**Kick-off: pallet-carrying robot for tyre warehouses**

Our customer rents warehouse robots by the month. Its units are knocked, overloaded and moved between sites, then repaired in a small depot. It needs a low driverless vehicle that drives under a pallet standing on a frame, lifts it, carries it off and sets it down. We expect to build 300 a year.

**The site**
- Pallet undersides stand 500 mm above the floor. We want at least 15 mm of clearance on the way in and 20 mm between pallet and stand once lifted.
- The stands leave a gap 1,100 mm wide.
- The plastic pallets sag, so support must spread over at least 1,300 x 900 mm.
- Lanes cross at right angles. A pallet must keep its heading while the robot changes direction, and whatever turns must stay within a 1,350 mm circle.
- Position comes from printed codes on the floor and under each pallet.
- The floors are dry, level, dusty concrete with joints and dips of up to 5 mm. Traction must not be lost on them.

**Performance**
- Payload 900 kg, centred up to 600 mm above its support and up to 100 mm off centre. All wheels must stay down on a flat floor.
- 1.5 m/s empty and 1.0 m/s loaded. Lifting takes 4 s at most.
- An 8-hour shift on one charge, driving half the time, mostly with pallets of up to 300 kg.
- Mass below 350 kg, for the customer's van lifts.
- ISO 3691-4 applies.
- One fitter with hand tools changes a drive wheel or the battery within an hour.

**Money and means**
Works cost should stay below €12,000. We are steel fabricators with a machine shop. The tooling budget covers a couple of small moulds and no large ones, and two people assemble each robot.

## Design

**What the brief comes down to**

The robot may weigh 350 kg; I plan for 315. With 900 kg aboard that makes 1,215 kg, or 11.9 kN on the floor. The raised load's centre is about 1.14 m up and the combined centre about 0.9 m. I reckon with loaded braking at 0.8 m/s² and cornering at 0.5 m/s², though a raised load must be kept to 0.2 m/s² in curves. The hard cases are an off-centre load in a curve, and a dip that unloads a drive wheel.

**1. Turn the load against the body**

A 1,500 x 1,000 mm support with 100 mm corners sweeps a 1,726 mm circle if it turns with the robot. The limit is 1,350. Four steered wheels would let the whole robot keep its heading, but they need eight travel and steering motors. I use two driven wheels, steered by their speed difference, and a turntable. Only the body turns, within about 1,210 mm over its bumpers.

**2. Reach 500 mm with a column**

A taller body would carry frame and covers up round its whole outline. A welded tube column on the turntable weighs about 29 kg with its end rings.
- The mat's top is 477 mm high when lowered and 537 when raised.
- That gives 23 mm on the way in, and 37 mm above the stand before any sag.
- The column is hollow, and the slewing ring has a 260 mm bore. Two code cameras sit back to back on the central axis, one looking down and one up.
- Nothing above the ring is wired, so no slip ring is needed.

**3. Keep six wheels on a bad floor**

Six wheels on a rigid frame would hang a drive wheel over a 5 mm dip. Each drive wheel therefore shares a rocker with a front caster, and the rear casters share a pivoting beam.
- The rocker pivots lie 240 mm ahead of the axle and the beam 455 mm behind it. The rockers carry 455/695 of a centred load, and the drive wheels 215/455 of that: 3.7 kN.
- Loaded braking takes 1,215 x 0.8 = 970 N, a friction of 0.26.
- Sideways, the support reaches about 150 mm from the centreline at the axle with the casters at their worst angle. A load 100 mm aside moves the common centre 74 mm, and cornering adds 46. All wheels stay down.
- Over a 5 mm dip the rocker turns 0.6°. Its 320 N/mm buffer is then squeezed 1.6 mm and takes about 110 N from the 480 N on an empty robot's drive wheel.

**4. Lift 60 mm with a crank**

Four synchronised screw jacks would take every floor shock in their threads. I use one crank, two lever shafts joined by tie links, and four short lift links. Two posts take the side forces.
- Payload, column, plate and platform make about 1,040 kg, or 10.2 kN.
- At mid-stroke the 30 mm crank needs about 10.2 x 30 = 306 Nm. The 250:1 reducer is rated at 500 Nm.
- The crank stops some 16° short of its dead centres. With the load up, 11.5 kN of rod force acts on a 9 mm arm, so the brake holds about 100 Nm at the crank, 0.4 Nm at the motor.
- The links take the tilting moment. Braking in a curve with the load 100 mm aside, the worst one carries 7.1 kN.

**5. Use one motor three times**

The cost aim favours few variants, so both wheels and the lift have the same 48 V, 750 W braked servo.
- Through 18:1 and a 180 mm wheel, 3,000 rpm gives 1.57 m/s.
- Starting at 0.8 m/s² with 2% rolling resistance would take 1,210 N, or 54 Nm a wheel, though a raised load must start at only 0.2 m/s². The drive gives 40 Nm continuously and 110 at peak.
- The hub reducer's own bearings, rated at 700 kg, carry the wheel's worst 3.2 kN.
- The turntable has a 400 W servo, a 40:1 reducer and a 20:140 gear pair. Bringing a 900 kg pallet (244 kg·m²) to 60°/s in 2 s takes 128 Nm, against 200 rated.

**6. Spend weight where it carries**

The load plate is 12 mm aluminium, 47 kg. Steel of equal stiffness would be 8.3 mm thick and weigh 96 kg, which puts the robot at 364 kg. Frame, rockers and levers are steel plate, which we cut and weld ourselves.

**7. Stop safely and survive rental**

Stop buttons, bumpers and the scanner's field signals go to a safety controller, which also monitors speed. From 1.5 m/s at 1.5 m/s² the robot stops in 0.75 m; the field reaches 1.4 m. Pivots run in PTFE-lined bearings without greasing. Loose lift pins slide out by hand once a screwed keeper is off, and on the four tie pins a retaining ring too.

**8. Power and cables**

A 48 V, 30 Ah pack feeds four servo drivers through a fuse, a contactor and a breaker each. The leads of the travel and turntable motors are tied to the frame and left with loops at the rockers and the lift. Rubber trim covers the webs' rear slopes and one gate corner, where cables lie on the edge.

**How the pieces are made at 300 a year**
- Frame, column and levers: laser-cut plate, welded. Seats that set alignment are machined after welding, because welding draws the plate.
- Rockers: 15 mm S355, cut and bent to 22.5 mm inside. That is tight for ordinary S355, so a cold-forming grade such as S355MC must be ordered.
- Pins, pivot shafts and posts: turned 42CrMo4.
- Large covers: vacuum-formed ABS, which needs draft and rounded edges but no costly mould.
- The two moulds: the polyurethane tyre, and the wheel arch, whose channel is 36 mm deep and 17 wide and would thin formed sheet too far.
- Bought: motors, reducers, slewing ring, casters, bearings, battery, electronics and safety edges.

**Assembly and service order**
1. Weld, machine and coat the frame; set the rockers' four buffers.
2. Build each rocker with caster, reducer and wheel; screw it down and add its motor.
3. Fit guides, rear beam, lift drive and floor-mounted electrics.
4. Pin the linkage on the bench, lower it in and connect the rod.
5. Screw the complete platform onto posts and lugs.
6. Add boards, battery, panels, the bar with the rear beam's two buffers and the remaining harnesses, then the covers.
7. Fit slewing ring, disc, column, plate and mat.

A drive wheel comes off outward after its cap and six screws. The battery needs the lift up and the rear cover and shell off.

**Check against the brief**
- Overloads and knocks: open. Nothing in the model refuses too heavy a pallet; a limit on the lift motor's current has to be added, and knocks tested.
- 900 kg: met by calculation for lift torque, wheel drives and turntable, not yet for link bushes and casters. Lifting a load 100 mm aside puts 4.7 kN on a 20 x 16 mm bush: 15 N/mm², over the usual 10 for sintered bronze in motion. PTFE-lined steel bushes must replace them, in links bored to 23 mm. The front casters set the limit in curves: with the load 100 mm aside and 0.5 m/s² of cornering, one would take 240/425 of the outer rocker's 7.0 kN, its full 3.9 kN rating, and about 4.4 kN when braking there. The drives must therefore be programmed to keep a raised load in curves to 0.25 m/s at the outer wheel and to 0.2 m/s², sideways as well as in starting and braking: the outer rocker then takes 6.5 kN, and the caster 6.5 x 240/425 = 3.7. That is only 5% under its rating, to be checked once the robot has been weighed; if the caster then takes more than 3.9, larger ones are needed. Safety stops must keep to the same ramp: 0.25/0.2 = 1.25 s, before the brakes close at 1.4 s.
- Load 100 mm off centre: met in a steady curve, 120 mm of about 150 even at 0.5 m/s². A full start in such a curve would leave only about 10 mm; one within the curve limits leaves about 50, to be tested.
- Entry clearance: 23 mm under a flat pallet. Its sag on the stand may take 8, to be measured; beyond that the column must be shortened. Clearance over the stand: 37 mm less the plate's sag, to be tested.
- Stand gap and support: met, 1,000 mm wide and 1,500 x 1,000 mm.
- Turning circle: met, 1,210 mm.
- Codes: both cameras have a clear view; reading to be tested.
- Speed: met, 1.57 m/s available. Lift time: 3 s planned, to be tested.
- Joints and dips: the drive wheels stay loaded. With the load 100 mm aside in a curve at 0.5 m/s², though, the inner rocker would carry only about 1.0 kN and its drive wheel 0.4, and that wheel would slip under full braking. Within the curve limits it carries 0.7 kN and brakes with 120 N, a friction of 0.17. Starting there, with 2% rolling resistance, takes 240 N from it, a friction of 0.34; to be tested. A straight start at 0.8 m/s² with the load 100 mm aside would take 605 N from an inner drive wheel that then carries about 0.8 kN, and it would slip. The drives must therefore start a raised load at 0.2 m/s² on the straight too: 240 N from about 0.9 kN, a friction of 0.27, to be tested. An empty robot may lift a rear caster, because the beam's buffers are stiff. Empty braking at 1.5 m/s² takes 470 N from drive wheels that carry 960 N, a friction of about 0.5, to be tested on dust. In a dip one carries only 370 N and needs 235, a friction of 0.64. A straight stop at 0.8 m/s² with the load 100 mm aside needs 0.44 at the inner wheel: 485 N from 1.1 kN. Dust may give neither, so gentler ramps and softer buffers must be worked out.
- Mass: not shown. 315 kg is an estimate, and the changes before release add to it; the pieces' masses must be added up.
- Shift: 1,440 Wh allows 180 W on average over 8 hours. Rolling with 300 kg half the time takes about 60 W and the controls 80, before losses and starts. Those have to be worked out, and may call for a larger pack. With 900 kg throughout I expect about 6 hours.
- ISO 3691-4: missed for detecting people, since the scanner is not safety rated. The standard asks for PL d, which takes a larger one. It must be fitted before release; its room in the nose and its cost have to be worked out. The rest of the standard is still to be gone through.
- One-hour changes: to be tested for a drive wheel and a live battery. Missed for a dead pack with the lift down, since it cannot raise the lift for its own removal. The winding handle below must do that.
- Cost: not shown; parts, forming tools and two people's hours must be added up before release. Shared motors, welded plate and formed covers serve it.
- Weakness: the lift cannot be lowered by hand without power, so nobody trapped could be freed. Before release its motor must get a brake release that closes when let go, and a winding handle, both within reach when the lift is down; room for them has to be found, and the motor will then differ from the wheels'. The model has none of the changes needed before release: it still has the scanner that is not safety rated, the wheels' motor on the lift and the old 0.8 and 0.5 m/s² for a raised load, and lacks the brake release and the winding handle.

design.py (build123d, millimetres) builds the pieces and their assembly, and ends with product, the parts list, where each made piece names the folder of its shop programs. Its other words: bodies: what moves as one, the first standing still; joins: how the copies of a body hold; joints: a tree, each at 0 in the pose drawn; stops: copies that meet at the end of a range; loops: pins that close a linkage; couples: gears, screws, belts and cables; rolls: how it runs on the floor; order: each copy with the way it comes from, and how far; show: about six seconds of the product at work; along: threaded on before the wire is fixed; bends: pressed aside as the other moves; carries: the load of its use; yearly: how many are made in a year; spec: the ratings, loads, sizes and flows of such a product; drives: what moves each axis; tools: tool points with their payload; harnesses: wires and cables with their ends, holds and runs, cut to length. Part 1 of 4:

FILE: design.py
"""Pallet-lifting AGV: two driven wheels, a crank lift and a turntable under a riser column. X forward, Y left, Z up."""

from functools import cache
from math import acos, asin, atan2, cos, degrees, hypot, radians, sin, tan

from build123d import *


# Plan of the body: straight sides, a facet at each corner, a bowed end
NOSE_X, SIDE_Y = 571, 403
END_R, END_ANGLE = 700, 29
FACET_X, FACET_ANGLE = 376, 24
BLEND_R, CORNER_R = 80, 50
END_CENTRE = NOSE_X - END_R

# Heights
UNDERSIDE, BASE_T = 25, 10
BASE_TOP = UNDERSIDE + BASE_T
RIM_TOP, LAMP_TOP, SHELL_TOP, DECK_TOP = 55, 80, 166, 213
AXLE_Z = 90

# Shells, top covers and end panels
WALL = 3
LEDGE_TOP = SHELL_TOP - WALL
LEDGE_UNDER = LEDGE_TOP - WALL
SHELL_SKIN = [(0, RIM_TOP), (1.5, LAMP_TOP + 1, 4), (3.5, LAMP_TOP + 5, 2), (7.5, SHELL_TOP, 6.5), (16, SHELL_TOP, 4), (19, LEDGE_TOP, 1), (45, LEDGE_TOP)]  # inset, height, radius
COVER_INSET = 20
LEDGE_INSET, TAB, TAB_W = 27, 12, 20
FRONT_PILLARS = [(165, 368), (455, 320)]
REAR_PILLARS = [(110, 364), (455, 320)]
NOSE_SCREW = (522, 48)
FRONT_DECK_PILLAR, REAR_DECK_PILLAR = (80, 229), (110, 342)
PANEL_Y, PANEL_TOP, PANEL_INSET, PANEL_LEAN = 315, 124, 1, 7
BEVEL_Y, BEVEL_ANGLE = 346, 13
CHIN = [(120, PANEL_TOP), (82, 94)]
WINDOW_W, WINDOW_H, WINDOW_R, WINDOW_Z = 92, 44, 7, 133
SLOT_W, SLOT_H, SLOT_Z = 96, 24, 76
SEAM = 0.8
STOP_AT, STOP_HOLE, DISH_D, DISH_FLOOR_D, DISH_DEPTH = (233, 89), 22.5, 62, 50, 7
BUTTONS, BUTTON_HOLE = [(-264, 106), (-220, 106), (-264, 77), (-220, 77)], 19.25
PANEL_PLAY = 0.1  # the formed sheet may be this much thicker under the fittings
PANEL_SCREW = (297, 96)
DISPLAY_AT, DISPLAY_W, DISPLAY_H = (-240, 90), 80, 52
DECK_Y, DECK_DRAFT, DECK_EDGE_R = 377, 4, 6
FRONT_DECK = [(103, 250, 14), (134, 220, 14), (231, 220, 14), (360, 62, 20)]
REAR_DECK = [(416, DECK_Y, 48)]
HATCH = [(228, 203, 4), (349, 57, 14)]
HATCH_T = 2
HATCH_HOLE, HATCH_SCREWS = [(250, 110, 12), (325, 40, 12)], [(242, 150), (338, 45)]
STRIP_W, STRIP_T = 14, 1
LAMP_X, LENS_T, LENS_PROUD = 247, 6, 1.5
BUMPER_X, BUMPER_T = 282, 13
RIM_X, RIM_T = 92, 4

# Wheel arches
ARCH_R, ARCH_BORE, ARCH_BACK, ARCH_DEPTH, ARCH_DRAFT, ARCH_WALL = 121, 104, 378, 36, 1.5, 2.5
ARCH_FOOT, ARCH_FOOT_W, FOOT_DRAFT, ARCH_SCREW = 146, 19, 0.5, (136, 10)
WHEEL_NOTCH_R = 105

# Drive wheels
WHEEL_D, WHEEL_W, WHEEL_Y, HUB_D = 180, 50, 363, 164
CAP_D, CAP_T, CAP_CIRCLE, CAP_SCREWS = 134, 2, 132, 12
HUB_SEAT, HUB_WEB, HUB_BORE, HUB_RECESS = 30, 10, 148, 112
SPIGOT_D, WHEEL_CIRCLE = 32, 56
KEY_GROOVES, KEY_GROOVE_W, KEY_GROOVE_D = (8, 36), 6, 159  # they key the tyre to the hub

# Lift platform and skirt
STROKE = 60
SKIRT_FRONT, SKIRT_REAR, SKIRT_Y, SKIRT_T, SKIRT_BOTTOM, SKIRT_GAP = 212, -295, 193, 2, 153, 5
SKIRT_FLANGE, SKIRT_SCREW_Y, SKIRT_SCREW_Z, SKIRT_SCREW_X = 24, 180, (168, 190), 200
LIP_Y, LIP_W, LIP_SCREW = 165, 18, (140, 12)
PLATFORM_TOP, PLATFORM_T, PLATFORM_HOLE = 210, 15, 230
PLATFORM_UNDER = PLATFORM_TOP - PLATFORM_T
RING_RECESS, UNDER_RECESS, PILOT_PLAY = 2, 1, 0.1  # seats that are milled after welding
RING_Z, UNDER_SEAT = PLATFORM_TOP - RING_RECESS, PLATFORM_UNDER + UNDER_RECESS
SKIRT_MID = (SKIRT_FRONT + SKIRT_REAR) / 2

# Turntable, column and load plate
MODULE, RING_TEETH, PINION_TEETH, BACKLASH = 3, 140, 20, 0.1
PINION_X = -MODULE * (RING_TEETH + PINION_TEETH) / 2
GEAR_BOTTOM, GEAR_TOP, PINION_W = 216, 243, 24
RACE_D, RACE_GAP, RING_BORE, RING_CIRCLE, INNER_RING_H = 340, 0.1, 260, 290, 30
ZERO_AT = (-235, -110)
ZERO_HOLE, GUARD_T, GUARD_GAP = 30, 4, 3
DISC_D, DISC_T = 700, 4
COLUMN_D, COLUMN_H, COLUMN_WALL = 355, 197, 6
COLLAR_D, FOOT_T, HEAD_T = 460, 8, 10
FOOT_HOLE, FOOT_SPIGOT, FOOT_CLAMPS = 306, 7, 323
FOOT_CIRCLE, HEAD_CIRCLE, COLUMN_SCREWS = 390, 200, 12
GUSSET, GUSSET_T, GUSSETS, GUSSET_START = 42, 6, 6, 45
PLATE_L, PLATE_W, PLATE_R, PLATE_T, MAT_T = 1500, 1000, 100, 12, 3
SIGHT_D, MAT_HOLE = 150, 260
GRIP_X, GRIP_L, GRIP_W, GRIP_R = 605, 66, 110, 12
FOOT_Z = GEAR_TOP + DISC_T
COLUMN_Z = FOOT_Z + FOOT_T
HEAD_Z = COLUMN_Z + COLUMN_H
PLATE_Z = HEAD_Z + HEAD_T

# Scanner
SCANNER_X, SCANNER_D, SCANNER_TOP, SCANNER_BASE = 497, 42, 212, 68

# Frame
WEB_Y, WEB_T, WEB_TOP, WEB_NOSE = 195, 10, 192, 205
FRONT_MEMBER_X, REAR_MEMBER_X, MEMBER_T, MEMBER_TOP = 282, -408, 8, 152
WEB_GATES = [(-383, -287, 140), (-272, -125, 135), (-64, 46, 147)]  # from, to and top, for the lift motor, the cables and the travel motor
WHEEL_BAY = [(RIM_X, 356, 4), (72, 356, 4), (72, 304, 8), (44, 304, 4), (44, 288, 4)]
CAMERA_HOLE, FRONT_GATE = 80, (-100, 100, 115)
OUTRIGGER_TOP, OUTRIGGER_LOW, OUTRIGGER_KNEE, OUTRIGGER_OFF = 125, 52, 300, 59
FLOOR_RIB = (228, 15, 20)  # length, thickness, height
DOWEL_D, DOWEL_L, DOWEL_HOLE, DOWEL_SLIP = 10, 20, 9.98, 10.03  # ISO 2338 m6

# Pivots: seats with spherical bearings, which follow their shafts however the welded frame has drawn
SHAFT_D, PIN_D, PLAY = 25, 20, 0.04
GE_25, GE_20 = (SHAFT_D, 42, 20, 16, 35.5), (PIN_D, 35, 16, 12, 29)  # ISO 12240-1: bore, outside, width of the ball, width of the ring, sphere
BEARING_TIGHT = 0.02  # their seats are bored N7
SEAT_BORE, SEAT_CLEAR = GE_25[1] - BEARING_TIGHT, 37
LINK_BORE, BUSH_L, BUSH_RIM, BUSH_FLANGE = 24, 16, 28, 2  # catalogue flanged bush 20 x 24 x 16
SEAT_T, SEAT_R, SEAT_NECK, SEAT_L, SEAT_FOOT, SEAT_HOLES = 20, 28, 40, 96, 15, 74
SEAT_H = AXLE_Z - BASE_TOP
BOSS_D, WELD_GAP, SHAFT_END = 45, 0.3, 4

# Rockers, beam and casters. With the lift up the robot brakes with 0.8 m/s2 and corners with 0.5. With 900 kg 600 above the mat, all wheels then stay down
# with the load 235 forward or 150 aside; the rear casters lift at 2.7 m/s2 if it is centred, and at 1.0 under a half pallet (450 kg, 300 forward).
# Beyond that the frame leans into its buffers: 0.3 degrees with the load 240 aside. A crest of 5% puts 4 kN on a caster buffer, and the heels stay clear.
BUFFER_D, BUFFER_H, BUFFER_STUD, BUFFER_SET, BUFFER_ARM = 40, 25, 10, 0.5, 100  # each buffer stands squeezed by BUFFER_SET
ROCKER_Y, ROCKER_T, ROCKER_R, ROCKER_X, ROCKER_BOSS = 325, 15, 65, 240, (246, 346)
ROCKER_BEND_X, ROCKER_BEND_R, ROCKER_ANGLE, ROCKER_LEG = 295, 30, 57, 280
ROCKER_LOW, ROCKER_HIGH, ROCKER_TIP, ARM_TOP = BASE_TOP + BUFFER_H - BUFFER_SET, 140, 125, 140
BEAM_BOSS, BEAM_LOW = 24, 45
SWING = 3
REAR_HEEL, FRONT_HEEL, BEAM_HEEL = (62, 98), (118, 140), (25, 46)  # from and to: ahead of the axle, along the leg, beside the middle
BAR_L, BAR_W, BAR_T, BAR_UNDER, BAR_HOLES = 420, 50, 15, 146, 28
CASTER_Y, CASTER_W = 125, 70
CASTER_X, CASTER_D, CASTER_TRAIL, CASTER_H, CASTER_HOLES, CASTER_ROOM = 455, 75, 30, 100, (60, 84), 156
CROWN_R, CROWN_ANGLE = 50, 10  # of the casters' treads
WELL_H, WELL_GAP, WELL_STEP = 45, 60, (82, 13)  # caster guards: height, open angle, and the angle and height of the step under the lift drive
PAD_T = 10

# Servo motors: frame, length, pilot, bolt circle, screw, shaft, shaft length
MOTOR_750 = (80, 150, 70, 90, 6, 19, 35)
MOTOR_400 = (60, 130, 50, 70, 5, 14, 30)
MOTOR_FLANGE, LEAD_BOX = 8, 14
TRAVEL_MOTOR_Y, HUB_PILOT, HUB_FLANGE, HUB_CIRCLE = 300, 90, 126, 110
CRANK_X, CRANK_Y, CRANK_D, CRANK_T, CRANK_R, CRANK_CIRCLE, CRANK_RECESS, CRANK_FILLET = -335, -17, 100, 16, 30, 63, (15, 8.5), 1.2
LIFT_FACE_Y, LIFT_MOTOR_Y, LIFT_PILOT, LIFT_CIRCLE = 8, 162, 82, 100
LIFT_REDUCER_D, LIFT_STAGE_L, LIFT_INPUT_D = 120, 78, 108  # the output stage, and the two before it
LIFT_BRACKET_T, LIFT_FOOT_T, LIFT_HEEL, LIFT_TOE, LIFT_FORK = 15, 15, 63, 96, 38
LIFT_SCREWS, LIFT_DOWEL = [(-51, -26), (-51, -54), (56, -24), (82, -24), (78, 26), (82, -62)], (56, -45)  # from the crank's axis
TURN_Z, TURN_MOTOR_Y, TURN_BOX, TURN_PILOT, TURN_CIRCLE, TURN_SHAFT = 145, 52, 62, 40, 70, 16

# Lift linkage: each lever is a pair of cheeks and each lug a fork, so that every loose pin lies in two bores
LEVER_REACH, LEVER_DROP, LINK_X, LINK_L, ROD_L, TIE_EYE = 76, STROKE / 2, 150, 96, 272, (-17, 43)
LEVER_Y, LEVER_HUB, EYE_R, LEVER_SHAFT_D, LEVER_SHOULDER = 103, 32, 18, 40, 126
LINK_T, ROD_T, ROD_EYE, CHEEK_T = 12, 12, 24, 8
ROD_BORE, ROD_WASHER, ROD_SPACER = GE_20[1] - BEARING_TIGHT, (42, 2), (25, 2)
ROD_Y = CRANK_Y - CRANK_T - ROD_SPACER[1] - GE_20[2] / 2
LUG_L, LUG_PITCH, LUG_THROAT = 52, 17, 24
PIN_PLAY, CRANK_PLAY, PIN_END = 0.03, 0.02, 6  # the loose pins are f6 and the crank's is g6
KEEPER_T, KEEPER_FLAT, KEEPER_SCREW, KEEPER_PLAY = 3, 6, 19, 0.2
LINK_FLOAT = 1  # at each end of a bush, for the scatter of the welded levers
FORK_GAP = BUSH_L + 2 * LINK_FLOAT
FORK_W = FORK_GAP + 2 * CHEEK_T
TIE_Y = LEVER_Y - (FORK_W + FORK_GAP) / 2
TIP_Z, TIE_Z = AXLE_Z - LEVER_DROP, AXLE_Z + TIE_EYE[1]
LUG_Z = TIP_Z + LINK_L
LEVER_X = [side * LINK_X + LEVER_REACH for side in (1, -1)]
GUIDE_X, GUIDE_Z, END_CAP_T, CUSHION_T, CUSHION_BORE = 95, 130, 5, 5, 38
POST_D, POST_FILLET, POST_SPIGOT, POST_CIRCLE, POST_RECESS, POST_FLOAT = 50, 1.5, (12, 8), 36, (16.5, 5), 1
GUIDE_Y = WEB_Y - SEAT_H

# Electrics
SHEET_T = 2.5
NOSE_PLATE_X, NOSE_PLATE_W, NOSE_FOOT, NOSE_SHELF, NOSE_DEPTH, NOSE_HOLES = 535, 120, 28, 70, 29, 70
SCANNER_HOLES, LEAD_Y, BUMPER_LEAD = 44, 16, (330, 45)
STAY_T, POST_W, POST_FOOT, POST_HOLES = 4, 20, 40, (22, 33)
STOP_W, STOP_FOOT, STOP_RISE, STOP_HOLES = 50, 35, 22, (25, 15)
BRIDGE_Y, BRIDGE_W, BRIDGE_TOP, BRIDGE_FOOT, CAMERA_EARS = 58, 44, 138, 22, [(12, 29), (-12, -29)]
BATTERY, BATTERY_AT, STRAP_W, STRAP_FOOT = (250, 160, 170), (-262, -288), 30, 24
DRIVER, DRIVER_Y, DRIVER_EAR = (34, 85, 140), 280, 12
DRIVER_X = {axis: -276 + 44 * k for k, axis in enumerate(("lift", "right", "turn", "left"))}  # 10 of air between them
CONTACTOR_AT, FUSE_AT, BLOCK_AT, RESISTOR_AT, SAFETY_AT, POWER_HOLES = (-255, -140), (-354, -157), (-254, 150), (-84, 255), (106, 274), 60
SPEAKER_AT, SPEAKER_HOLES = (398, -300), 54
COMPUTER, COMPUTER_AT, COMPUTER_HOLES = (94, 68, 36), (399, 300), 80
FAN_AT, FAN_W, FAN_H, FAN_HOLES, FAN_BORE = (-338, 344), 60, 30, 50, 56
MAIN_BOARD, MAIN_BOARD_X, LID, LID_T, LID_RISE = (72, 130), 336, (84, 150), 2, 20
REAR_BOARD, REAR_BOARD_X = (90, 144), -352
MAIN_SOCKETS = [(90, -12, 22), (0, 0, 12), (90, 20, 10), (270, 0, 14), (180, 10, 16)]  # Micro-Fit 3.0: the way it faces, its place along that edge, pins
REAR_SOCKETS = [(270, 0, 6), (90, 3, 20), (90, -28, 14), (90, 31, 10)]
LAMP_ARM, LAMP_W, LAMP_INSET, LAMP_HOLE = 92, 16, 18, (56, -3.5)
SWITCH_L, SWITCH_GAP, SWITCH_Y, SWITCH_SCREWS = 55, 2, 50, [(-34, TIE_Z), (-18, TIE_Z)]
SWITCH_HOLE, SWITCH_SET, SWITCH_LAP = 12.5, 3, 1
BOARD_T, BOARD_R, BOARD_EDGE, BOARD_Z = 1.6, 3, (5, 20), 65
TRAY_T, TRAY_Y, TRAY_STANDOFF = 2, 135, 8
TRAY_SCREWS = [(REAR_MEMBER_X + MEMBER_T / 2, 60), (REAR_MEMBER_X + MEMBER_T / 2, -60), (CRANK_X, LIFT_FACE_Y - LIFT_BRACKET_T / 2)]

CLEAR = {3: 3.4, 4: 4.5, 5: 5.5, 6: 6.6, 8: 9, 10: 11}  # ISO 273 clearance holes
PITCH = {3: 0.5, 4: 0.7, 5: 0.8, 6: 1, 8: 1.25, 10: 1.5}
CLINCH = {4: (5.4, 7.9, 2), 5: (6.4, 8.7, 2), 6: (8.7, 11, 4)}  # self-clinching nuts: hole, body, height
INSERT_HOLE = 4  # heat-set insert M3
SIDES = (1, -1)
UP = (Align.CENTER, Align.CENTER, Align.MIN)
DOWN = (Align.CENTER, Align.CENTER, Align.MAX)


# ---------------------------------------------------------------- outlines: lists of corners (x, y) or (x, y, radius)


def polar(radius, angle):
    return radius * cos(radians(angle)), radius * sin(radians(angle))


def circle_of(diameter, count, start=0):
    return [polar(diameter / 2, start + 360 * k / count) for k in range(count)]


def grid(dx, dy, x=0, y=0):
    return [(x + i * dx / 2, y + j * dy / 2) for i in SIDES for j in SIDES]


def both(half):
    """The corners of a left half, led by those of the right half."""
    return [(x, -y, *r) for x, y, *r in half] + half[::-1]


def across(half):
    """The corners of a half at +x, followed by their mirror images."""
    return half + [(-x, y, *r) for x, y, *r in half[::-1]]


def bends_of(corners, closed=False):
    """For each corner: its point, the ways in and out, its radius, and how far it turns left in degrees."""
    points, rows = [Vector(c[0], c[1]) for c in corners], []
    for k, point in enumerate(points):
        before, after = point - points[k - 1], points[(k + 1) % len(points)] - point
        if not closed:
            before, after = (after if k == 0 else before), (before if k == len(points) - 1 else after)
        before, after = before.normalized(), after.normalized()
        rows.append((point, before, after, sum(corners[k][2:]), degrees(atan2(before.cross(after).Z, before.dot(after)))))
    return rows


def shifted(corners, left, closed=False):
    """The parallel outline, so far to the left."""
    moved = []
    for point, before, after, radius, turn in bends_of(corners, closed):
        spot = point + Vector(0, 0, 1).cross(before + after).normalized() * (left / cos(radians(turn / 2)))
        moved.append((spot.X, spot.Y, radius and max(radius - (left if turn > 0 else -left), 0)))
    return moved


def track(corners, closed=False):
    """Lines and tangent arcs through the corners."""
    spans = []
    for point, before, after, radius, turn in bends_of(corners, closed):
        half = radians(abs(turn) / 2)
        reach = radius * tan(half)
        crown = point + (after - before).normalized() * (radius / cos(half) - radius) if reach > 1e-6 else None
        spans.append((point - before * reach, crown, point + after * reach))
    parts = []
    for k, (start, crown, end) in enumerate(spans):
        if (k or closed) and (start - spans[k - 1][2]).length > 1e-6:
            parts.append(Edge.make_line(spans[k - 1][2], start))
        if crown is not None:
            parts.append(Edge.make_three_point_arc(start, crown, end))
    return Wire(parts)


def figure(corners, plane=Plane.XY):
    """A sketch of the closed outline."""
    if sum(row[4] for row in bends_of(corners, True)) < 0:
        corners = corners[::-1]
    with BuildSketch(plane) as sketch:
        add(Face(track(corners, True)))
    return sketch.sketch


def strip(middle, thickness, plane=Plane.XY):
    """A sketch of bent sheet seen on edge, about its middle line."""
    return figure(shifted(middle, thickness / 2) + shifted(middle, -thickness / 2)[::-1], plane)


def level(z):
    return Plane.XY.offset(z)


def upright(y):
    """The side view's plane at y; it faces -y."""
    return Plane.XZ.offset(-y)


def dots(points, diameter, plane=Plane.XY):
    """A sketch of like circles."""
    with BuildSketch(plane) as sketch:
        with Locations(*points):
            Circle(diameter / 2)
    return sketch.sketch


def oblong(width, height, radius=0, x=0, y=0):
    return [(x + i * width / 2, y + j * height / 2, radius) for i, j in ((1, -1), (1, 1), (-1, 1), (-1, -1))]


def cut(sketch, depth=None):
    """Takes the sketch out of the piece being built: so deep behind its plane, or right through."""
    extrude(sketch, -depth if depth else PLATE_L, both=not depth, mode=Mode.SUBTRACT)


def lead_in(builder, diameter, toward=Axis.Z):
    """Chamfers the mouths of the bores of that size which face that way."""
    chamfer(builder.edges().filter_by(GeomType.CIRCLE).filter_by(lambda e: abs(2 * e.radius - diameter) < 0.01).group_by(toward)[-1], 0.5)


def turned(profile):
    """Adds a body of revolution about Z from corners (radius, z)."""
    revolve(figure(profile, Plane.XZ), Axis.Z)


def plan(inset, start):
    """The front half of the body's outline, from x = start on the right side round to the left."""
    tip = END_CENTRE + END_R / cos(radians(END_ANGLE))
    facet, end = tan(radians(FACET_ANGLE)), 1 / tan(radians(END_ANGLE))
    x = (tip * end - SIDE_Y - FACET_X * facet) / (end - facet)
    corners = both([(start, SIDE_Y), (FACET_X, SIDE_Y, BLEND_R), (x, (tip - x) * end, CORNER_R)])
    return shifted(corners[:3] + [(tip, 0, END_R)] + corners[3:], inset)


def panel_radius(z):
    return END_R - PANEL_INSET - (z - RIM_TOP) * tan(radians(PANEL_LEAN))


def on_panel(y, z):
    """The plane that touches the front panel there, facing out."""
    angle = degrees(asin(y / panel_radius(z)))
    return Plane((END_CENTRE + polar(panel_radius(z), angle)[0], y, z), x_dir=(*polar(1, angle + 90), 0), z_dir=(*polar(1, angle), tan(radians(PANEL_LEAN))))


END_AXIS = Axis((END_CENTRE, 0, 0), (0, 0, 1))
END_SECTION = Plane((END_CENTRE, 0, 0), x_dir=(1, 0, 0), z_dir=(0, -1, 0))


# ---------------------------------------------------------------- covers


def gateway(radius, bottom):
    """A half circle about the wheel's axis on two straight legs."""
    return across([(radius, bottom), (radius, AXLE_Z + radius, radius)])


@cache
def panel_recess(under):
    """The bevelled hollow left of the nose, for the face that lies so far under the skin."""
    crease, brow = PANEL_TOP - WALL, SHELL_TOP - 2 * WALL  # the sheet bridges the crease, so this lies in the offcut
    floor = [(panel_radius(RIM_TOP), RIM_TOP), (panel_radius(crease), crease), (panel_radius(PANEL_TOP) + (brow - PANEL_TOP) * tan(radians(BEVEL_ANGLE)), brow)]
    floor = shifted(floor, under)
    cheek, chin = on_panel(BEVEL_Y, PANEL_TOP), on_panel(*CHIN[0])
    slope = degrees(atan2(CHIN[0][0] - CHIN[1][0], CHIN[0][1] - CHIN[1][1]))
    with BuildPart() as recess:
        revolve(figure(floor + [(END_R + 20, floor[-1][1]), (END_R + 20, floor[0][1])], END_SECTION), END_AXIS, END_ANGLE + 5)
        split(bisect_by=Plane(cheek.offset(4 - under).location * Rot(Y=-9)), keep=Keep.TOP)
        split(bisect_by=Plane(chin.offset(0.5 - under).location * Rot(Z=-slope) * Rot(Y=BEVEL_ANGLE + 5)), keep=Keep.TOP)
    return recess.part


@cache
def shell_body(under):
    """The band round one end, filled, up to the face that lies so far under its skin."""
    skin = shifted([(-SIDE_Y + inset, *rest) for inset, *rest in SHELL_SKIN], -under)
    lean = (skin[1][0] - skin[0][0]) / (skin[1][1] - skin[0][1])
    skin[0] = (skin[0][0] - (skin[0][1] - BASE_TOP) * lean, BASE_TOP)
    with BuildPart() as body:
        sweep(figure(skin + [(skin[-1][0], BASE_TOP)], Plane.YZ), track(plan(0, 0)))
        add([panel_recess(under), panel_recess(under).mirror(Plane.XZ)], mode=Mode.SUBTRACT)
    return body.part


PANEL_OPENING = across([(PANEL_Y, 0), (PANEL_Y, PANEL_TOP), *CHIN])
WINDOW = oblong(WINDOW_W, WINDOW_H, WINDOW_R, 0, WINDOW_Z)


def shell_opening(pillars):
    """The open top of a shell: the ledge that is left has tabs for the screws, and a notch for the scanner."""
    (x, y), (corner_x, corner_y) = pillars
    side, nose, notch = SIDE_Y - LEDGE_INSET, NOSE_SCREW[0] - TAB, SCANNER_BASE / 2 + 2
    tab = [(x - TAB_W / 2, side, 6), (x - TAB_W / 2, y - TAB, 6), (x + TAB_W / 2, y - TAB, 6), (x + TAB_W / 2, side, 6)]
    start = [(0, side), *tab] if x > ARCH_R else [(0, y - TAB), *tab[2:]]
    facet = [(FACET_X - 6, side, CORNER_R), (corner_x - TAB, corner_y + 23, 10), (corner_x - TAB, corner_y - 30, 10)]
    return both(start + facet + [(nose, corner_y / 2, 10), (nose, notch, 6), (SCANNER_X + notch + 4, notch, 6)])


def shell(pillars):
    with BuildPart() as band:
        add(shell_body(0))
        add(shell_body(WALL), mode=Mode.SUBTRACT)
        split(bisect_by=level(RIM_TOP), keep=Keep.TOP)
        extrude(figure(plan(SHELL_SKIN[-1][0] - 1, 0), level(LEDGE_UNDER)), WALL)
        cut(figure(shell_opening(pillars)))
        cut(figure(gateway(ARCH_R + SEAM, 0), Plane.XZ))
        cut(figure([(LAMP_X, 0), (END_R, 0), (END_R, LAMP_TOP), (LAMP_X, LAMP_TOP)], Plane.XZ))
        cut(figure(PANEL_OPENING, Plane.YZ))
        cut(figure(WINDOW, Plane.YZ))
        cut(dots(both([*pillars, NOSE_SCREW]), CLEAR[6]))
    return band.part


def make_front_shell():
    return shell(FRONT_PILLARS)


def make_rear_shell():
    return shell(REAR_PILLARS)


def deck_body(deck, under):
    """The raised deck of a top cover, filled, up to the face that lies so far under its skin."""
    spread = under * (1 / cos(radians(DECK_DRAFT)) - tan(radians(DECK_DRAFT)))
    with BuildPart() as body:
        extrude(figure(shifted(both([(-40, deck[0][1], 14), *deck]), spread, True), level(SHELL_TOP - under)), DECK_TOP - SHELL_TOP, taper=DECK_DRAFT)
        fillet(body.edges().group_by(Axis.Z)[-1], DECK_EDGE_R - under)
    return body.part


def wheel_hump(under):
    """The front cover follows the wheel arches inward as far as its deck."""
    with BuildPart() as hump:
        extrude(dots([(0, AXLE_Z)], 2 * (ARCH_R - under), Plane.XZ), SIDE_Y - WALL, both=True)
        split(bisect_by=level(SHELL_TOP - under), keep=Keep.TOP)
    return hump.part


def cover_edge():
    """The outline of a top cover, stepped in behind the wheel arches."""
    step = round((ARCH_R**2 - (LEDGE_TOP - AXLE_Z) ** 2) ** 0.5) + 6
    right = [(SEAM, SEAM - ARCH_BACK), (step, SEAM - ARCH_BACK, 5.5)]
    return right + plan(COVER_INSET, step) + [(x, -y, *r) for x, y, *r in right[::-1]]


def lift_opening(reach):
    return both([(-20, SKIRT_Y + SKIRT_GAP), (reach + SKIRT_GAP, SKIRT_Y + SKIRT_GAP, 6)])


def top_cover(outer, inner, reach, screws):
    with BuildPart() as cover:
        extrude(figure(plan(0, -LAMP_X), level(LEDGE_TOP)), WALL)
        add(outer)
        add(inner, mode=Mode.SUBTRACT)
        extrude(figure(cover_edge()), 2 * DECK_TOP, mode=Mode.INTERSECT)
        cut(figure(lift_opening(reach)))
        cut(dots(both([*screws, NOSE_SCREW]), CLEAR[6]))
    return cover.part


SCANNER_HOLE = oblong(SCANNER_BASE + 2, SCANNER_BASE + 2, 11, SCANNER_X)


def make_front_cover():
    """Once the scanner is unscrewed it slides off forward, even with the lift down, and bares main board, computer and safety controller."""
    with BuildPart() as cover:
        add(top_cover(*[[deck_body(FRONT_DECK, under), wheel_hump(under)] for under in (0, WALL)], SKIRT_FRONT, [*FRONT_PILLARS, FRONT_DECK_PILLAR]))
        cut(figure(both(HATCH_HOLE)))
        cut(figure(SCANNER_HOLE))
        cut(dots(both(HATCH_SCREWS), INSERT_HOLE))
    return cover.part


def make_rear_cover():
    with BuildPart() as cover:
        add(top_cover(deck_body(REAR_DECK, 0), deck_body(REAR_DECK, WALL), -SKIRT_REAR, [REAR_PILLARS[1], REAR_DECK_PILLAR]))
        cut(dots([(0, AXLE_Z)], 2 * WHEEL_NOTCH_R, Plane.XZ))
    return cover.part


def make_hatch():
    """The lift's switches are set through it, with the lift raised."""
    with BuildPart() as hatch:
        extrude(figure(both(HATCH)), HATCH_T)
        cut(dots(both(HATCH_SCREWS), CLEAR[3]))
    return hatch.part


STRIP_L = DECK_Y - 10 - SKIRT_Y - SKIRT_GAP


def make_seam_strip():
    """Bonded to the rear cover, it laps over the front one."""
    with BuildPart() as lap:
        Box(STRIP_W, STRIP_L, STRIP_T, align=UP)
        fillet(lap.edges().filter_by(Axis.Z), 2)
    return lap.part


@cache
def panel_body(under):
    """An end panel, filled, up to the face that lies so far under its skin, with the dish of the stop button."""
    low, high = RIM_TOP - 10, PANEL_TOP + 10
    sink = under / cos(radians(PANEL_LEAN))
    flare = (DISH_D - DISH_FLOOR_D) / 2
    dish = shifted([(0, -DISH_DEPTH), (DISH_FLOOR_D / 2, -DISH_DEPTH, 1), (DISH_D / 2 + flare, DISH_DEPTH)], -under)
    seat = on_panel(*STOP_AT)
    with BuildPart() as body:
        with Locations(Pos(END_CENTRE, 0, low) * Rot(Z=180)):
            Cone(panel_radius(low) - sink, panel_radius(high) - sink, high - low, align=UP)
        split(bisect_by=Plane.YZ.offset(on_panel(BEVEL_Y, high).origin.X - 10), keep=Keep.TOP)
        revolve(figure(dish + [(0, dish[-1][1])], Plane(seat.location * Rot(X=90))), Axis(seat.origin, seat.z_dir), mode=Mode.SUBTRACT)
    return body.part


PANEL_EDGE = shifted(across([(PANEL_Y, RIM_TOP), (PANEL_Y, PANEL_TOP), CHIN[0], (*CHIN[1], 3)]), SEAM, True)
SLOT = oblong(SLOT_W, SLOT_H, SLOT_H / 2, 0, SLOT_Z)
DISPLAY_HOLE = oblong(DISPLAY_W - 10, DISPLAY_H - 6, 5.5, *DISPLAY_AT)


def end_panel():
    with BuildPart() as panel:
        add(panel_body(0))
        add(panel_body(WALL), mode=Mode.SUBTRACT)
        extrude(figure(PANEL_EDGE, Plane.YZ), END_R, mode=Mode.INTERSECT)
        cut(figure(SLOT, Plane.YZ))
        cut(dots([(0, 0)], STOP_HOLE, on_panel(*STOP_AT)))
        for side in SIDES:
            cut(dots([(0, 0)], CLEAR[4], on_panel(side * PANEL_SCREW[0], PANEL_SCREW[1])))
    return panel.part


def make_front_panel():
    with BuildPart() as panel:
        add(end_panel())
        for spot in BUTTONS:
            cut(dots([(0, 0)], BUTTON_HOLE, on_panel(*spot)))
    return panel.part


def make_rear_panel():
    with BuildPart() as panel:
        add(end_panel())
        cut(figure(DISPLAY_HOLE, Plane.YZ))
    return panel.part


def lens_line():
    """The middle line of the front right lens."""
    corners = plan(LENS_T / 2 - LENS_PROUD, LAMP_X + SEAM)[:3]
    x, y, _ = corners[-1]
    rise = -y - PANEL_Y - 2
    return corners + [(x + rise * tan(radians(END_ANGLE)), y + rise)]


LENS_H = LAMP_TOP - RIM_TOP


def make_lamp_lens():
    """Turned over, it serves the other side."""
    with BuildPart() as lens:
        extrude(strip(lens_line(), LENS_T), LENS_H)
    return lens.part


def arch_section(under):
    outer, inner, depth = ARCH_R - under, ARCH_BORE + abs(under), ARCH_DEPTH - under
    lean = depth * tan(radians(ARCH_DRAFT))
    return [(outer, 0), (outer - lean, depth, 11 - under), (inner + lean, depth, 3.5 - abs(under)), (inner, 0)]


@cache
def arch_body(under):
    """A wheel arch lying on its back, filled, up to the face that lies so far under its skin."""
    with BuildPart() as body:
        sweep(figure(arch_section(under), Plane.XZ), track(gateway(ARCH_R, 0)))
        split(bisect_by=Plane(Pos(Y=RIM_TOP + under) * Rot(X=-90 - FOOT_DRAFT)), keep=Keep.TOP)
        if under:
            fillet([e for e in body.edges() if e.center().Y < RIM_TOP + under + 1 and e.center().Z > 1], 0.8)
    return body.part


def arch_moulding():
    with BuildPart() as filled:
        add(arch_body(0))
        extrude(figure(arch_section(-STRIP_T), Plane.YZ.shift_origin((0, AXLE_Z, 0))), STRIP_W / 2, both=True)  # a rib carries the seam strip on over the crown
        for side in SIDES:
            extrude(figure(oblong(ARCH_FOOT - ARCH_R + 2, WALL, 0, side * (ARCH_FOOT + ARCH_R - 2) / 2, RIM_TOP + WALL / 2)), ARCH_FOOT_W, taper=FOOT_DRAFT)
    return filled.part


def make_wheel_arch():
    with BuildPart() as arch:
        add(arch_moulding())
        add(arch_body(ARCH_WALL), mode=Mode.SUBTRACT)
        cut(dots(across([ARCH_SCREW]), CLEAR[5], Plane.XZ))
    return arch.part


def make_bumper():
    """Safety edge with three ribs."""
    rib = (RIM_TOP - UNDERSIDE) / 3
    face, section = -SIDE_Y - BUMPER_T, [(-SIDE_Y, RIM_TOP), (-SIDE_Y, UNDERSIDE)]
    for k in range(3):
        z = UNDERSIDE + k * rib
        section += [(face + 4, z), (face, z + 1.5, 3), (face, z + rib - 1.5, 3)]
    with BuildPart() as edge:
        sweep(figure(section + [(face + 4, RIM_TOP)], Plane.YZ.offset(BUMPER_X)), track(plan(0, BUMPER_X)))
    return edge.part


# ---------------------------------------------------------------- column and load plate


FOOT_PILOT = RACE_D + 2 * RACE_GAP - PILOT_PLAY


def make_guard_disc():
    """It is left bare where it is clamped between ring gear and column."""
    with BuildPart() as disc:
        Cylinder(DISC_D / 2, DISC_T, align=UP)
        Hole(FOOT_PILOT / 2 + 0.25)
        with PolarLocations(FOOT_CIRCLE / 2, COLUMN_SCREWS):
            Hole(CLEAR[8] / 2)
        with Locations(ZERO_AT):
            Hole(ZERO_HOLE / 2)  # the zero switch senses this hole
    return disc.part


def make_zero_plug():
    """It keeps fingers out of the disc's hole"""
    with BuildPart() as plug:
        Cylinder(ZERO_HOLE / 2 - 0.15, DISC_T, align=UP)
    return plug.part


def make_column_foot():
    """Its sole is milled after welding, round a spigot that centres it in the ring gear."""
    with BuildPart() as foot:
        turned([(0, -FOOT_SPIGOT), (FOOT_PILOT / 2, -FOOT_SPIGOT), (FOOT_PILOT / 2, 0), (COLLAR_D / 2, 0), (COLLAR_D / 2, FOOT_T), (0, FOOT_T)])
        lead_in(foot, FOOT_PILOT, -Axis.Z)
        cut(dots([(0, 0)], FOOT_HOLE))
        cut(dots(circle_of(FOOT_CIRCLE, COLUMN_SCREWS), CLEAR[8]))
        cut(dots(circle_of(FOOT_CLAMPS, 6), CLEAR[6]))  # they hold it on the mill
    return foot.part


def make_column():
    with BuildPart() as column:
        Cylinder(COLUMN_D / 2, COLUMN_H, align=UP)
        Hole(COLUMN_D / 2 - COLUMN_WALL)
    return column.part


def make_column_head():
    with BuildPart() as head:
        Cylinder(COLLAR_D / 2, HEAD_T, align=UP)
        Hole(SIGHT_D / 2)
        with PolarLocations(HEAD_CIRCLE / 2, COLUMN_SCREWS):
            Hole(10 / 2)
        with PolarLocations(FOOT_CIRCLE / 2, COLUMN_SCREWS):
            Hole(16 / 2)  # ways for the driver
    return head.part


def make_gusset():
    with BuildPart() as gusset:
        with BuildSketch():
            with BuildLine():
                Polyline((3, GUSSET), (0, GUSSET), (0, 7), (7, 0), (GUSSET, 0), (GUSSET, 3))
                RadiusArc((GUSSET, 3), (3, GUSSET), 100)
            make_face()
        extrude(amount=GUSSET_T)
    return gusset.part


def make_load_plate():
    with BuildPart() as plate:
        with BuildSketch():
            RectangleRounded(PLATE_L, PLATE_W, PLATE_R)
            Circle(SIGHT_D / 2, mode=Mode.SUBTRACT)
            with Locations((GRIP_X, 0)):
                RectangleRounded(GRIP_L, GRIP_W, GRIP_R, mode=Mode.SUBTRACT)
        extrude(amount=PLATE_T)
        with Locations(Pos(Z=PLATE_T)), PolarLocations(HEAD_CIRCLE / 2, COLUMN_SCREWS):
            CounterSinkHole(CLEAR[10] / 2, 22.4 / 2, counter_sink_angle=90)  # ISO 10642 M10
    return plate.part


def make_mat():
    with BuildPart() as mat:
        with BuildSketch():
            RectangleRounded(PLATE_L - 4, PLATE_W - 4, PLATE_R - 2)
            Circle(MAT_HOLE / 2, mode=Mode.SUBTRACT)
            with Locations((GRIP_X, 0)):
                RectangleRounded(GRIP_L + 4, GRIP_W + 4, GRIP_R + 2, mode=Mode.SUBTRACT)
        extrude(amount=MAT_T)
    return mat.part


# ---------------------------------------------------------------- frame


def half_turn(points):
    """The same places at the other end of the robot."""
    return [(-x, -y, *r) for x, y, *r in points]


def spots(places, points):
    """Where the points of a part lie in plan, for each of its places."""
    return [tuple((place * Pos(*point)).position)[:2] for place in places for point in points]


def gate(start, end, top, radius=10):
    """An opening that rises from the base plate."""
    return [(start, BASE_TOP), (start, top, radius), (end, top, radius), (end, BASE_TOP)]


def under_panel(y, z):
    """The place on the floor under that point of the front panel, with X pointing out."""
    spot = on_panel(y, z)
    return Pos(spot.origin.X, spot.origin.Y) * Rot(Z=degrees(atan2(spot.z_dir.Y, spot.z_dir.X)))


ENDS = [Location(), Rot(Z=180)]
BEARING_Y = (GE_25[3] - SEAT_T) / 2
SEAT_OFF = GE_25[2] / 2 - BEARING_Y
ROCKER_SEATS = [Pos(ROCKER_X, side * (y + way * SEAT_OFF), BASE_TOP) * Rot(Z=90 - 90 * side * way) for side in SIDES for y, way in zip(ROCKER_BOSS, (-1, 1))]
BEAM_SEATS = [Pos(-CASTER_X + side * (BEAM_BOSS / 2 + SEAT_OFF), 0, BASE_TOP) * Rot(Z=-90 * side) for side in SIDES]
LEVER_SEATS = [Pos(x, side * (LEVER_SHOULDER + SEAT_OFF), BASE_TOP) * Rot(Z=90 - 90 * side) for x in LEVER_X for side in SIDES]
FLOOR_SEATS = ROCKER_SEATS + BEAM_SEATS + LEVER_SEATS
GUIDE_SEATS = [Pos(GUIDE_X, side * WEB_Y, GUIDE_Z + SEAT_T / 2) * Rot(X=90 * side) * Rot(Z=90 + 90 * side) for side in SIDES]
LIFT_FOOT = Pos(CRANK_X, 0, BASE_TOP)
BASE_DOWELS = spots(FLOOR_SEATS + [LIFT_FOOT * Pos(*LIFT_DOWEL)], [(0, 0)])
SEAT_SCREWS = across([(SEAT_HOLES / 2, 0)])
ROCKER_MID = ROCKER_Y + ROCKER_T / 2
WHEEL_BUFFERS = [(ROCKER_X - BUFFER_ARM, side * ROCKER_MID) for side in SIDES]
LEG_BUFFERS = [(ROCKER_X + BUFFER_ARM, side * (ROCKER_MID - (ROCKER_X + BUFFER_ARM - ROCKER_BEND_X) * tan(radians(ROCKER_ANGLE)))) for side in SIDES]
BEAM_BUFFERS, BAR_SCREWS = [(0, side * CASTER_Y) for side in SIDES], grid(BAR_HOLES, 2 * WEB_Y + WEB_T)
SHELL_PILLARS = both(FRONT_PILLARS) + half_turn(both(REAR_PILLARS))
DECK_PILLARS = both([FRONT_DECK_PILLAR]) + half_turn(both([REAR_DECK_PILLAR]))
ARCH_PILLARS = grid(2 * ARCH_SCREW[0], 2 * (ARCH_BACK + ARCH_SCREW[1]))
PANEL_POSTS = [end * under_panel(*spot) for end in ENDS for spot in across([PANEL_SCREW])]
POST_SCREWS = [(-x, 0) for x in POST_HOLES]
STOP_BRACKETS, STOP_SCREWS = [end * under_panel(*STOP_AT) for end in ENDS], both([(-STOP_HOLES[0], STOP_HOLES[1])])
NOSE_FOOT_SCREWS = both([(NOSE_PLATE_X - NOSE_FOOT + 8, NOSE_SCREW[1])])
BRIDGE_SCREWS = both([(0, BRIDGE_Y + BRIDGE_FOOT - 8)])
STRAP_SCREWS = across([(BATTERY[0] / 2 + STRAP_FOOT - 7, 0)])
DRIVERS = [Pos(x, DRIVER_Y, BASE_TOP) for x in DRIVER_X.values()]
DRIVER_SCREWS = [(0, -DRIVER_EAR / 2), (0, DRIVER[1] + DRIVER_EAR / 2)]
POWER_PARTS = [Pos(*at, BASE_TOP) for at in (CONTACTOR_AT, FUSE_AT, BLOCK_AT, RESISTOR_AT, SAFETY_AT)]
POWER_SCREWS = both([(0, POWER_HOLES / 2)])
COMPUTER_PLACE, COMPUTER_SCREWS = Pos(*COMPUTER_AT, BASE_TOP) * Rot(Z=-ROCKER_ANGLE), both([(0, COMPUTER_HOLES / 2)])
UNIT_SCREWS = spots(DRIVERS, DRIVER_SCREWS) + spots(POWER_PARTS, POWER_SCREWS) + spots([COMPUTER_PLACE], COMPUTER_SCREWS) + grid(SPEAKER_HOLES, SPEAKER_HOLES, *SPEAKER_AT)
FAN_SCREWS = grid(FAN_HOLES, FAN_HOLES, *FAN_AT)
LAMP_BOARDS = [end * Pos(FACET_X - LAMP_INSET * tan(radians(FACET_ANGLE / 2)), side * (SIDE_Y - LAMP_INSET), BOARD_Z) * Rot(Z=side * (90 - FACET_ANGLE / 2) - 90)
    for end in ENDS for side in SIDES]
LAMP_HOLES = across(spots([Rot(Z=-FACET_ANGLE / 2)], [LAMP_HOLE]))


def board_holes(size):
    return grid(size[0] - 2 * BOARD_EDGE[0], size[1] - 2 * BOARD_EDGE[1])


MAIN_BOARD_HOLES = spots([Pos(MAIN_BOARD_X, 0)], board_holes(MAIN_BOARD))
BOARD_PILLARS = MAIN_BOARD_HOLES + spots(LAMP_BOARDS, LAMP_HOLES)
BASE_TAPS = {
    10: spots(FLOOR_SEATS, SEAT_SCREWS) + spots([LIFT_FOOT], LIFT_SCREWS),
    8: WHEEL_BUFFERS + LEG_BUFFERS,
    6: SHELL_PILLARS + DECK_PILLARS + spots(STOP_BRACKETS, STOP_SCREWS),
    5: ARCH_PILLARS + spots(ENDS, NOSE_FOOT_SCREWS) + BRIDGE_SCREWS + spots([Pos(*BATTERY_AT)], STRAP_SCREWS),
    4: spots(PANEL_POSTS, POST_SCREWS) + UNIT_SCREWS + FAN_SCREWS,
    3: BOARD_PILLARS,
}


def make_base_plate():
    half = plan(RIM_T, RIM_X) + across(WHEEL_BAY)
    with BuildPart() as base:
        extrude(figure(half + half_turn(half)), BASE_T)
        cut(dots(grid(2 * CASTER_X, 2 * CASTER_Y), CASTER_ROOM))
        Hole(CAMERA_HOLE / 2)
        cut(figure(oblong(56, LIFT_STAGE_L + 12, 8, CRANK_X, LIFT_FACE_Y + LIFT_STAGE_L / 2)))  # opening for the lift reducer
        cut(dots(spots([Pos(*SPEAKER_AT)], circle_of(42, 6) + [(0, 0)]), 11))  # speaker grille
        cut(dots([FAN_AT], FAN_BORE))  # air inlet
        cut(dots(BASE_DOWELS, DOWEL_HOLE))
        for size, points in BASE_TAPS.items():
            cut(dots(points, size))
    return base.part


def make_rim():
    with BuildPart() as rim:
        extrude(strip(plan(RIM_T / 2, RIM_X), RIM_T, level(UNDERSIDE)), RIM_TOP - UNDERSIDE)
        cut(figure(oblong(8, 30, 4, BUMPER_LEAD[0], RIM_TOP), upright(-SIDE_Y)), RIM_T)  # notch for the bumper's lead
    return rim.part


def caster_guard(angle, start=0):
    with BuildPart() as wall:
        revolve(figure(oblong(GUARD_T, WELL_H - start, 0, (CASTER_ROOM + GUARD_T) / 2, (WELL_H + start) / 2), Plane.XZ), Axis.Z, angle)
    return wall.part


def make_caster_guard():
    """It keeps what the wheels throw out of the body. Its gap faces the rim at the front, and lets the beam through at the rear"""
    return caster_guard(360 - WELL_GAP)


def make_stepped_guard():
    """The sealed lift reducer fills its step"""
    with BuildPart() as guard:
        add(make_caster_guard())
        add(caster_guard(*WELL_STEP), mode=Mode.SUBTRACT)
    return guard.part


def make_web():
    """Its tail carries the buffer bar."""
    rear, front, rise, end = REAR_MEMBER_X, ROCKER_X + OUTRIGGER_OFF + MEMBER_T / 2, WEB_TOP - MEMBER_TOP, -CASTER_X - BAR_W / 2
    bottom = [(rear, BASE_TOP), *(corner for opening in WEB_GATES for corner in gate(*opening)), (front, BASE_TOP)]
    top = [(front, MEMBER_TOP), (WEB_NOSE + rise, MEMBER_TOP, 20), (WEB_NOSE, WEB_TOP, 20), (rear + 2 * rise, WEB_TOP, 20), (rear, MEMBER_TOP)]
    tail = [(rear - 6, BAR_UNDER, 8), (end, BAR_UNDER), (end, BAR_UNDER - 20, 5), (rear, AXLE_Z + 10, 10)]
    with BuildPart() as web:
        extrude(figure(bottom + top + tail), WEB_T)
        cut(figure(oblong(90, 60, 20, WEB_NOSE, AXLE_Z)))  # hand hole
        cut(dots(spots([Pos(GUIDE_X, GUIDE_Z + SEAT_T / 2)], SEAT_SCREWS), 10))
        cut(dots([(GUIDE_X, GUIDE_Z + SEAT_T / 2)], DOWEL_HOLE))
        cut(dots([(side * BAR_HOLES / 2 - CASTER_X, -WEB_T / 2) for side in SIDES], 5, -upright(BAR_UNDER)), 12)
    return web.part

def make_buffer_bar():
    """It bridges the webs' tails, and holds a buffer down on each end of the caster beam"""
    with BuildPart() as bar:
        extrude(figure(oblong(BAR_W, BAR_L, 6)), BAR_T)
        cut(figure(oblong(2 * NOSE_SHELF + 4, NOSE_PLATE_W + 12, 8, CASTER_X - NOSE_PLATE_X)))  # it clears the nose bracket's shelf
        cut(dots(BEAM_BUFFERS, 8))
        with Locations(Pos(Z=BAR_T)), Locations(*BAR_SCREWS):
            CounterSinkHole(CLEAR[5] / 2, HEADS["ISO10642"][5][0] / 2, counter_sink_angle=90)
    return bar.part


def make_front_member():
    with BuildPart() as member:
        extrude(figure([(-WEB_Y, BASE_TOP), *gate(*FRONT_GATE, 20), (WEB_Y, BASE_TOP), (WEB_Y, MEMBER_TOP), (-WEB_Y, MEMBER_TOP)]), MEMBER_T)
        cut(dots(SWITCH_SCREWS, CLEAR[5]))
    return member.part


def make_rear_member():
    """It bridges the circles that the rear casters swing in."""
    inner = CASTER_Y - CASTER_ROOM / 2
    with BuildPart() as member:
        extrude(figure(across([(inner, BASE_TOP), (inner, AXLE_Z, 20), (WEB_Y, AXLE_Z), (WEB_Y, MEMBER_TOP)])), MEMBER_T)
        cut(dots([(y, -MEMBER_T / 2) for _, y in TRAY_SCREWS[:2]], 4, -upright(MEMBER_TOP)), 10)
    return member.part


def make_outrigger():
    """It reaches from a web to the rim, under the rocker, before and behind the rocker's seats"""
    root, tip = WEB_Y + WEB_T, SIDE_Y - RIM_T
    with BuildPart() as rib:
        extrude(figure([(root, BASE_TOP + 8), (root + 8, BASE_TOP), (tip, BASE_TOP), (tip, OUTRIGGER_LOW), (OUTRIGGER_KNEE, OUTRIGGER_LOW, 20),
            (root + 10, OUTRIGGER_TOP, 10), (root, OUTRIGGER_TOP)]), MEMBER_T)
    return rib.part


def make_floor_rib():
    """It stiffens the base plate between the seats of the rear lever shaft"""
    length, thickness, height = FLOOR_RIB
    with BuildPart() as rib:
        extrude(figure(across([(length / 2, BASE_TOP), (length / 2, BASE_TOP + height, 5)])), thickness)
    return rib.part


SEAT_OUTLINE = across([(SEAT_L / 2, 0), (SEAT_L / 2, SEAT_FOOT, 2), (SEAT_NECK / 2, SEAT_FOOT, 7.5), (SEAT_NECK / 2, SEAT_H - SEAT_R, 7.5),
    (SEAT_R, SEAT_H - 14, 20), (SEAT_R, SEAT_H + SEAT_R, SEAT_R)])


def make_pivot_seat():
    """Its bearing goes in from -Y, against a shoulder; a dowel in the sole places it."""
    with BuildPart() as seat:
        extrude(figure(SEAT_OUTLINE, Plane.XZ), SEAT_T / 2, both=True)
        cut(dots([(0, SEAT_H)], SEAT_CLEAR, Plane.XZ))
        cut(dots([(0, SEAT_H)], SEAT_BORE, upright(-SEAT_T / 2)), GE_25[3])
        lead_in(seat, SEAT_BORE, -Axis.Y)
        lead_in(seat, SEAT_CLEAR, Axis.Y)
        cut(dots(SEAT_SCREWS, CLEAR[10]))
        extrude(dots([(0, 0)], DOWEL_SLIP), DOWEL_L / 2 + 5, mode=Mode.SUBTRACT)
    return seat.part


# ---------------------------------------------------------------- rockers, beam and wheels


def rocker_line(side):
    dx, dy = polar(ROCKER_LEG, ROCKER_ANGLE)
    return [(-ROCKER_R, side * ROCKER_MID), (ROCKER_BEND_X, side * ROCKER_MID, ROCKER_BEND_R), (ROCKER_BEND_X + dx, side * (ROCKER_MID - dy))]


def heel_height(arm):
    """A heel so far from its pivot lands flat on the base plate at the end of the swing."""
    return AXLE_Z - SEAT_H / cos(radians(SWING)) + arm * tan(radians(SWING))


def make_left_rocker():
    """It rides on a buffer at each side of its pivot; beyond each, a heel ends the swing."""
    (_, y), knee, _ = rocker_line(1)
    reach, pad = ROCKER_BEND_R * tan(radians(ROCKER_ANGLE / 2)), CASTER_H + PAD_T
    low, high, end = AXLE_Z - ROCKER_R, AXLE_Z + ROCKER_R, ROCKER_BEND_X - reach
    knee_arm = ROCKER_BEND_X - ROCKER_X + polar(ROCKER_T / 2, ROCKER_ANGLE)[1]
    rear_heel = [(x, heel_height(ROCKER_X - x), 4) for x in REAR_HEEL]
    front_heel = [(s, heel_height(knee_arm + polar(s, ROCKER_ANGLE)[0]), 3) for s in FRONT_HEEL]
    belly = [(ROCKER_X - 34, ROCKER_LOW, 12), (ROCKER_X, ROCKER_LOW - 14, 50), (ROCKER_X + 34, ROCKER_LOW, 12)]
    head = [(-ROCKER_R, low, ROCKER_R), (30, low, 50), *rear_heel, (REAR_HEEL[1] + 12, ROCKER_LOW, 8), *belly, (end, ROCKER_LOW), (end, ROCKER_HIGH),
        (80, ROCKER_HIGH, 40), (15, high, ROCKER_R), (-ROCKER_R, high, ROCKER_R)]
    leg = [(reach, ROCKER_LOW), (FRONT_HEEL[0] - 7, ROCKER_LOW, 6), *front_heel, (168, 92, 20), (195, pad, 25), (ROCKER_LEG, pad), (ROCKER_LEG, ROCKER_TIP, 6),
        (220, ROCKER_HIGH, 60), (reach, ROCKER_HIGH)]
    dx, dy = polar(reach, -ROCKER_ANGLE)
    with BuildPart() as rocker:
        extrude(figure(head, upright(y)), ROCKER_T / 2, both=True)
        cut(dots([(0, AXLE_Z)], HUB_PILOT, Plane.XZ))
        lead_in(rocker, HUB_PILOT, -Axis.Y)
        cut(dots(spots([Pos(0, AXLE_Z)], circle_of(HUB_CIRCLE, 8, 22.5)), 8, Plane.XZ))
        cut(dots([(ROCKER_X, AXLE_Z)], BOSS_D + WELD_GAP, Plane.XZ))
        lead_in(rocker, BOSS_D + WELD_GAP, -Axis.Y)
        extrude(strip([(end, y), knee, (ROCKER_BEND_X + dx, y + dy)], ROCKER_T, level(ROCKER_LOW)), ROCKER_HIGH - ROCKER_LOW)
        extrude(figure(leg, Plane(Pos(ROCKER_BEND_X, y) * Rot(Z=-ROCKER_ANGLE) * Rot(X=90))), ROCKER_T / 2, both=True)
    return rocker.part


def make_right_rocker():
    with BuildPart() as rocker:
        add(make_left_rocker())
        mirror(about=Plane.XZ, mode=Mode.REPLACE)
    return rocker.part


def boss(length):
    with BuildPart() as sleeve:
        Cylinder(BOSS_D / 2, length, align=UP)
        Hole(SHAFT_D / 2)
        chamfer(sleeve.edges().filter_by(GeomType.CIRCLE), 0.8)
    return sleeve.part


def make_rocker_boss():
    return boss(ROCKER_BOSS[1] - ROCKER_BOSS[0] - END_PLAY)


def make_beam_boss():
    return boss(BEAM_BOSS - END_PLAY)


GROOVE, CIRCLIP_T = {16: 15.2, 20: 19, 25: 23.9}, {16: 1, 20: 1.2, 25: 1.2}  # DIN 471
GROOVE_W, END_PLAY = 1.3, 0.4


def groove(d, z, x=0):
    with BuildSketch(Plane((x, 0, z))) as ring:
        Circle(d)
        Circle(GROOVE[d] / 2, mode=Mode.SUBTRACT)
    extrude(ring.sketch, GROOVE_W, mode=Mode.SUBTRACT)


def pivot_span(boss_length):
    """From the middle of a boss to its retaining ring."""
    return boss_length / 2 + GE_25[2] + END_PLAY


def pivot_shaft(span):
    with BuildPart() as shaft:
        Cylinder((SHAFT_D - PLAY) / 2, 2 * round(span + SHAFT_END))
        chamfer(shaft.edges().filter_by(GeomType.CIRCLE), 0.8)
        groove(SHAFT_D, span)
        groove(SHAFT_D, -span - GROOVE_W)
    return shaft.part


ROCKER_SPAN, BEAM_SPAN = pivot_span(ROCKER_BOSS[1] - ROCKER_BOSS[0]), pivot_span(BEAM_BOSS)


def make_rocker_shaft():
    return pivot_shaft(ROCKER_SPAN)


def make_beam_shaft():
    return pivot_shaft(BEAM_SPAN)


def make_caster_beam():
    """A buffer bears on the flat over each caster, and two heels end the swing."""
    pad, tip, flat = CASTER_H + PAD_T, CASTER_Y + CASTER_HOLES[1] / 2, BAR_UNDER - BUFFER_H + BUFFER_SET
    heel = [(BEAM_HEEL[0] - 8, BEAM_LOW, 8), *((y, heel_height(y), 2) for y in BEAM_HEEL)]
    with BuildPart() as beam:
        extrude(figure(across([*heel, (60, pad, 12), (tip, pad), (tip, flat, 5), (CASTER_Y - BUFFER_D / 2 - 5, flat, 8), (80, ARM_TOP, 20)])), ROCKER_T)
        cut(dots([(0, AXLE_Z)], BOSS_D + WELD_GAP))
    return beam.part


def make_caster_pad():
    with BuildPart() as pad:
        extrude(figure(oblong(CASTER_HOLES[0] + 24, CASTER_HOLES[1] + 24, 12)), PAD_T)
        cut(dots(grid(*CASTER_HOLES), 8))
    return pad.part


HUB_RIM = [(HUB_D / 2, 0), *((d / 2, z + dz) for z in KEY_GROOVES for d, dz in ((HUB_D, 0), (KEY_GROOVE_D, 0), (KEY_GROOVE_D, KEY_GROOVE_W), (HUB_D, KEY_GROOVE_W))), (HUB_D / 2, WHEEL_W)]


def make_wheel_hub():
    """Its rim is knurled for the tyre's torque, and grooved for the side thrust."""
    with BuildPart() as hub:
        turned([(0, 0), *HUB_RIM, (0, WHEEL_W)])
        Cylinder(HUB_BORE / 2, HUB_SEAT, align=UP, mode=Mode.SUBTRACT)
        with Locations(Pos(Z=HUB_SEAT + HUB_WEB)):
            Cylinder(HUB_RECESS / 2, WHEEL_W, align=UP, mode=Mode.SUBTRACT)
        Hole(SPIGOT_D / 2)
        chamfer(hub.edges().filter_by(GeomType.CIRCLE).group_by(SortBy.RADIUS)[0].sort_by(Axis.Z)[0], 0.8)
        cut(dots(circle_of(WHEEL_CIRCLE, 6), CLEAR[8]))
        cut(dots(circle_of(CAP_CIRCLE, CAP_SCREWS), 4, level(WHEEL_W)), 8)
    return hub.part


def make_tyre():
    with BuildPart() as tyre:
        turned([(WHEEL_D / 2 - 0.3, 0, 3), (WHEEL_D / 2, WHEEL_W / 2), (WHEEL_D / 2 - 0.3, WHEEL_W, 3), *HUB_RIM[::-1]])
    return tyre.part
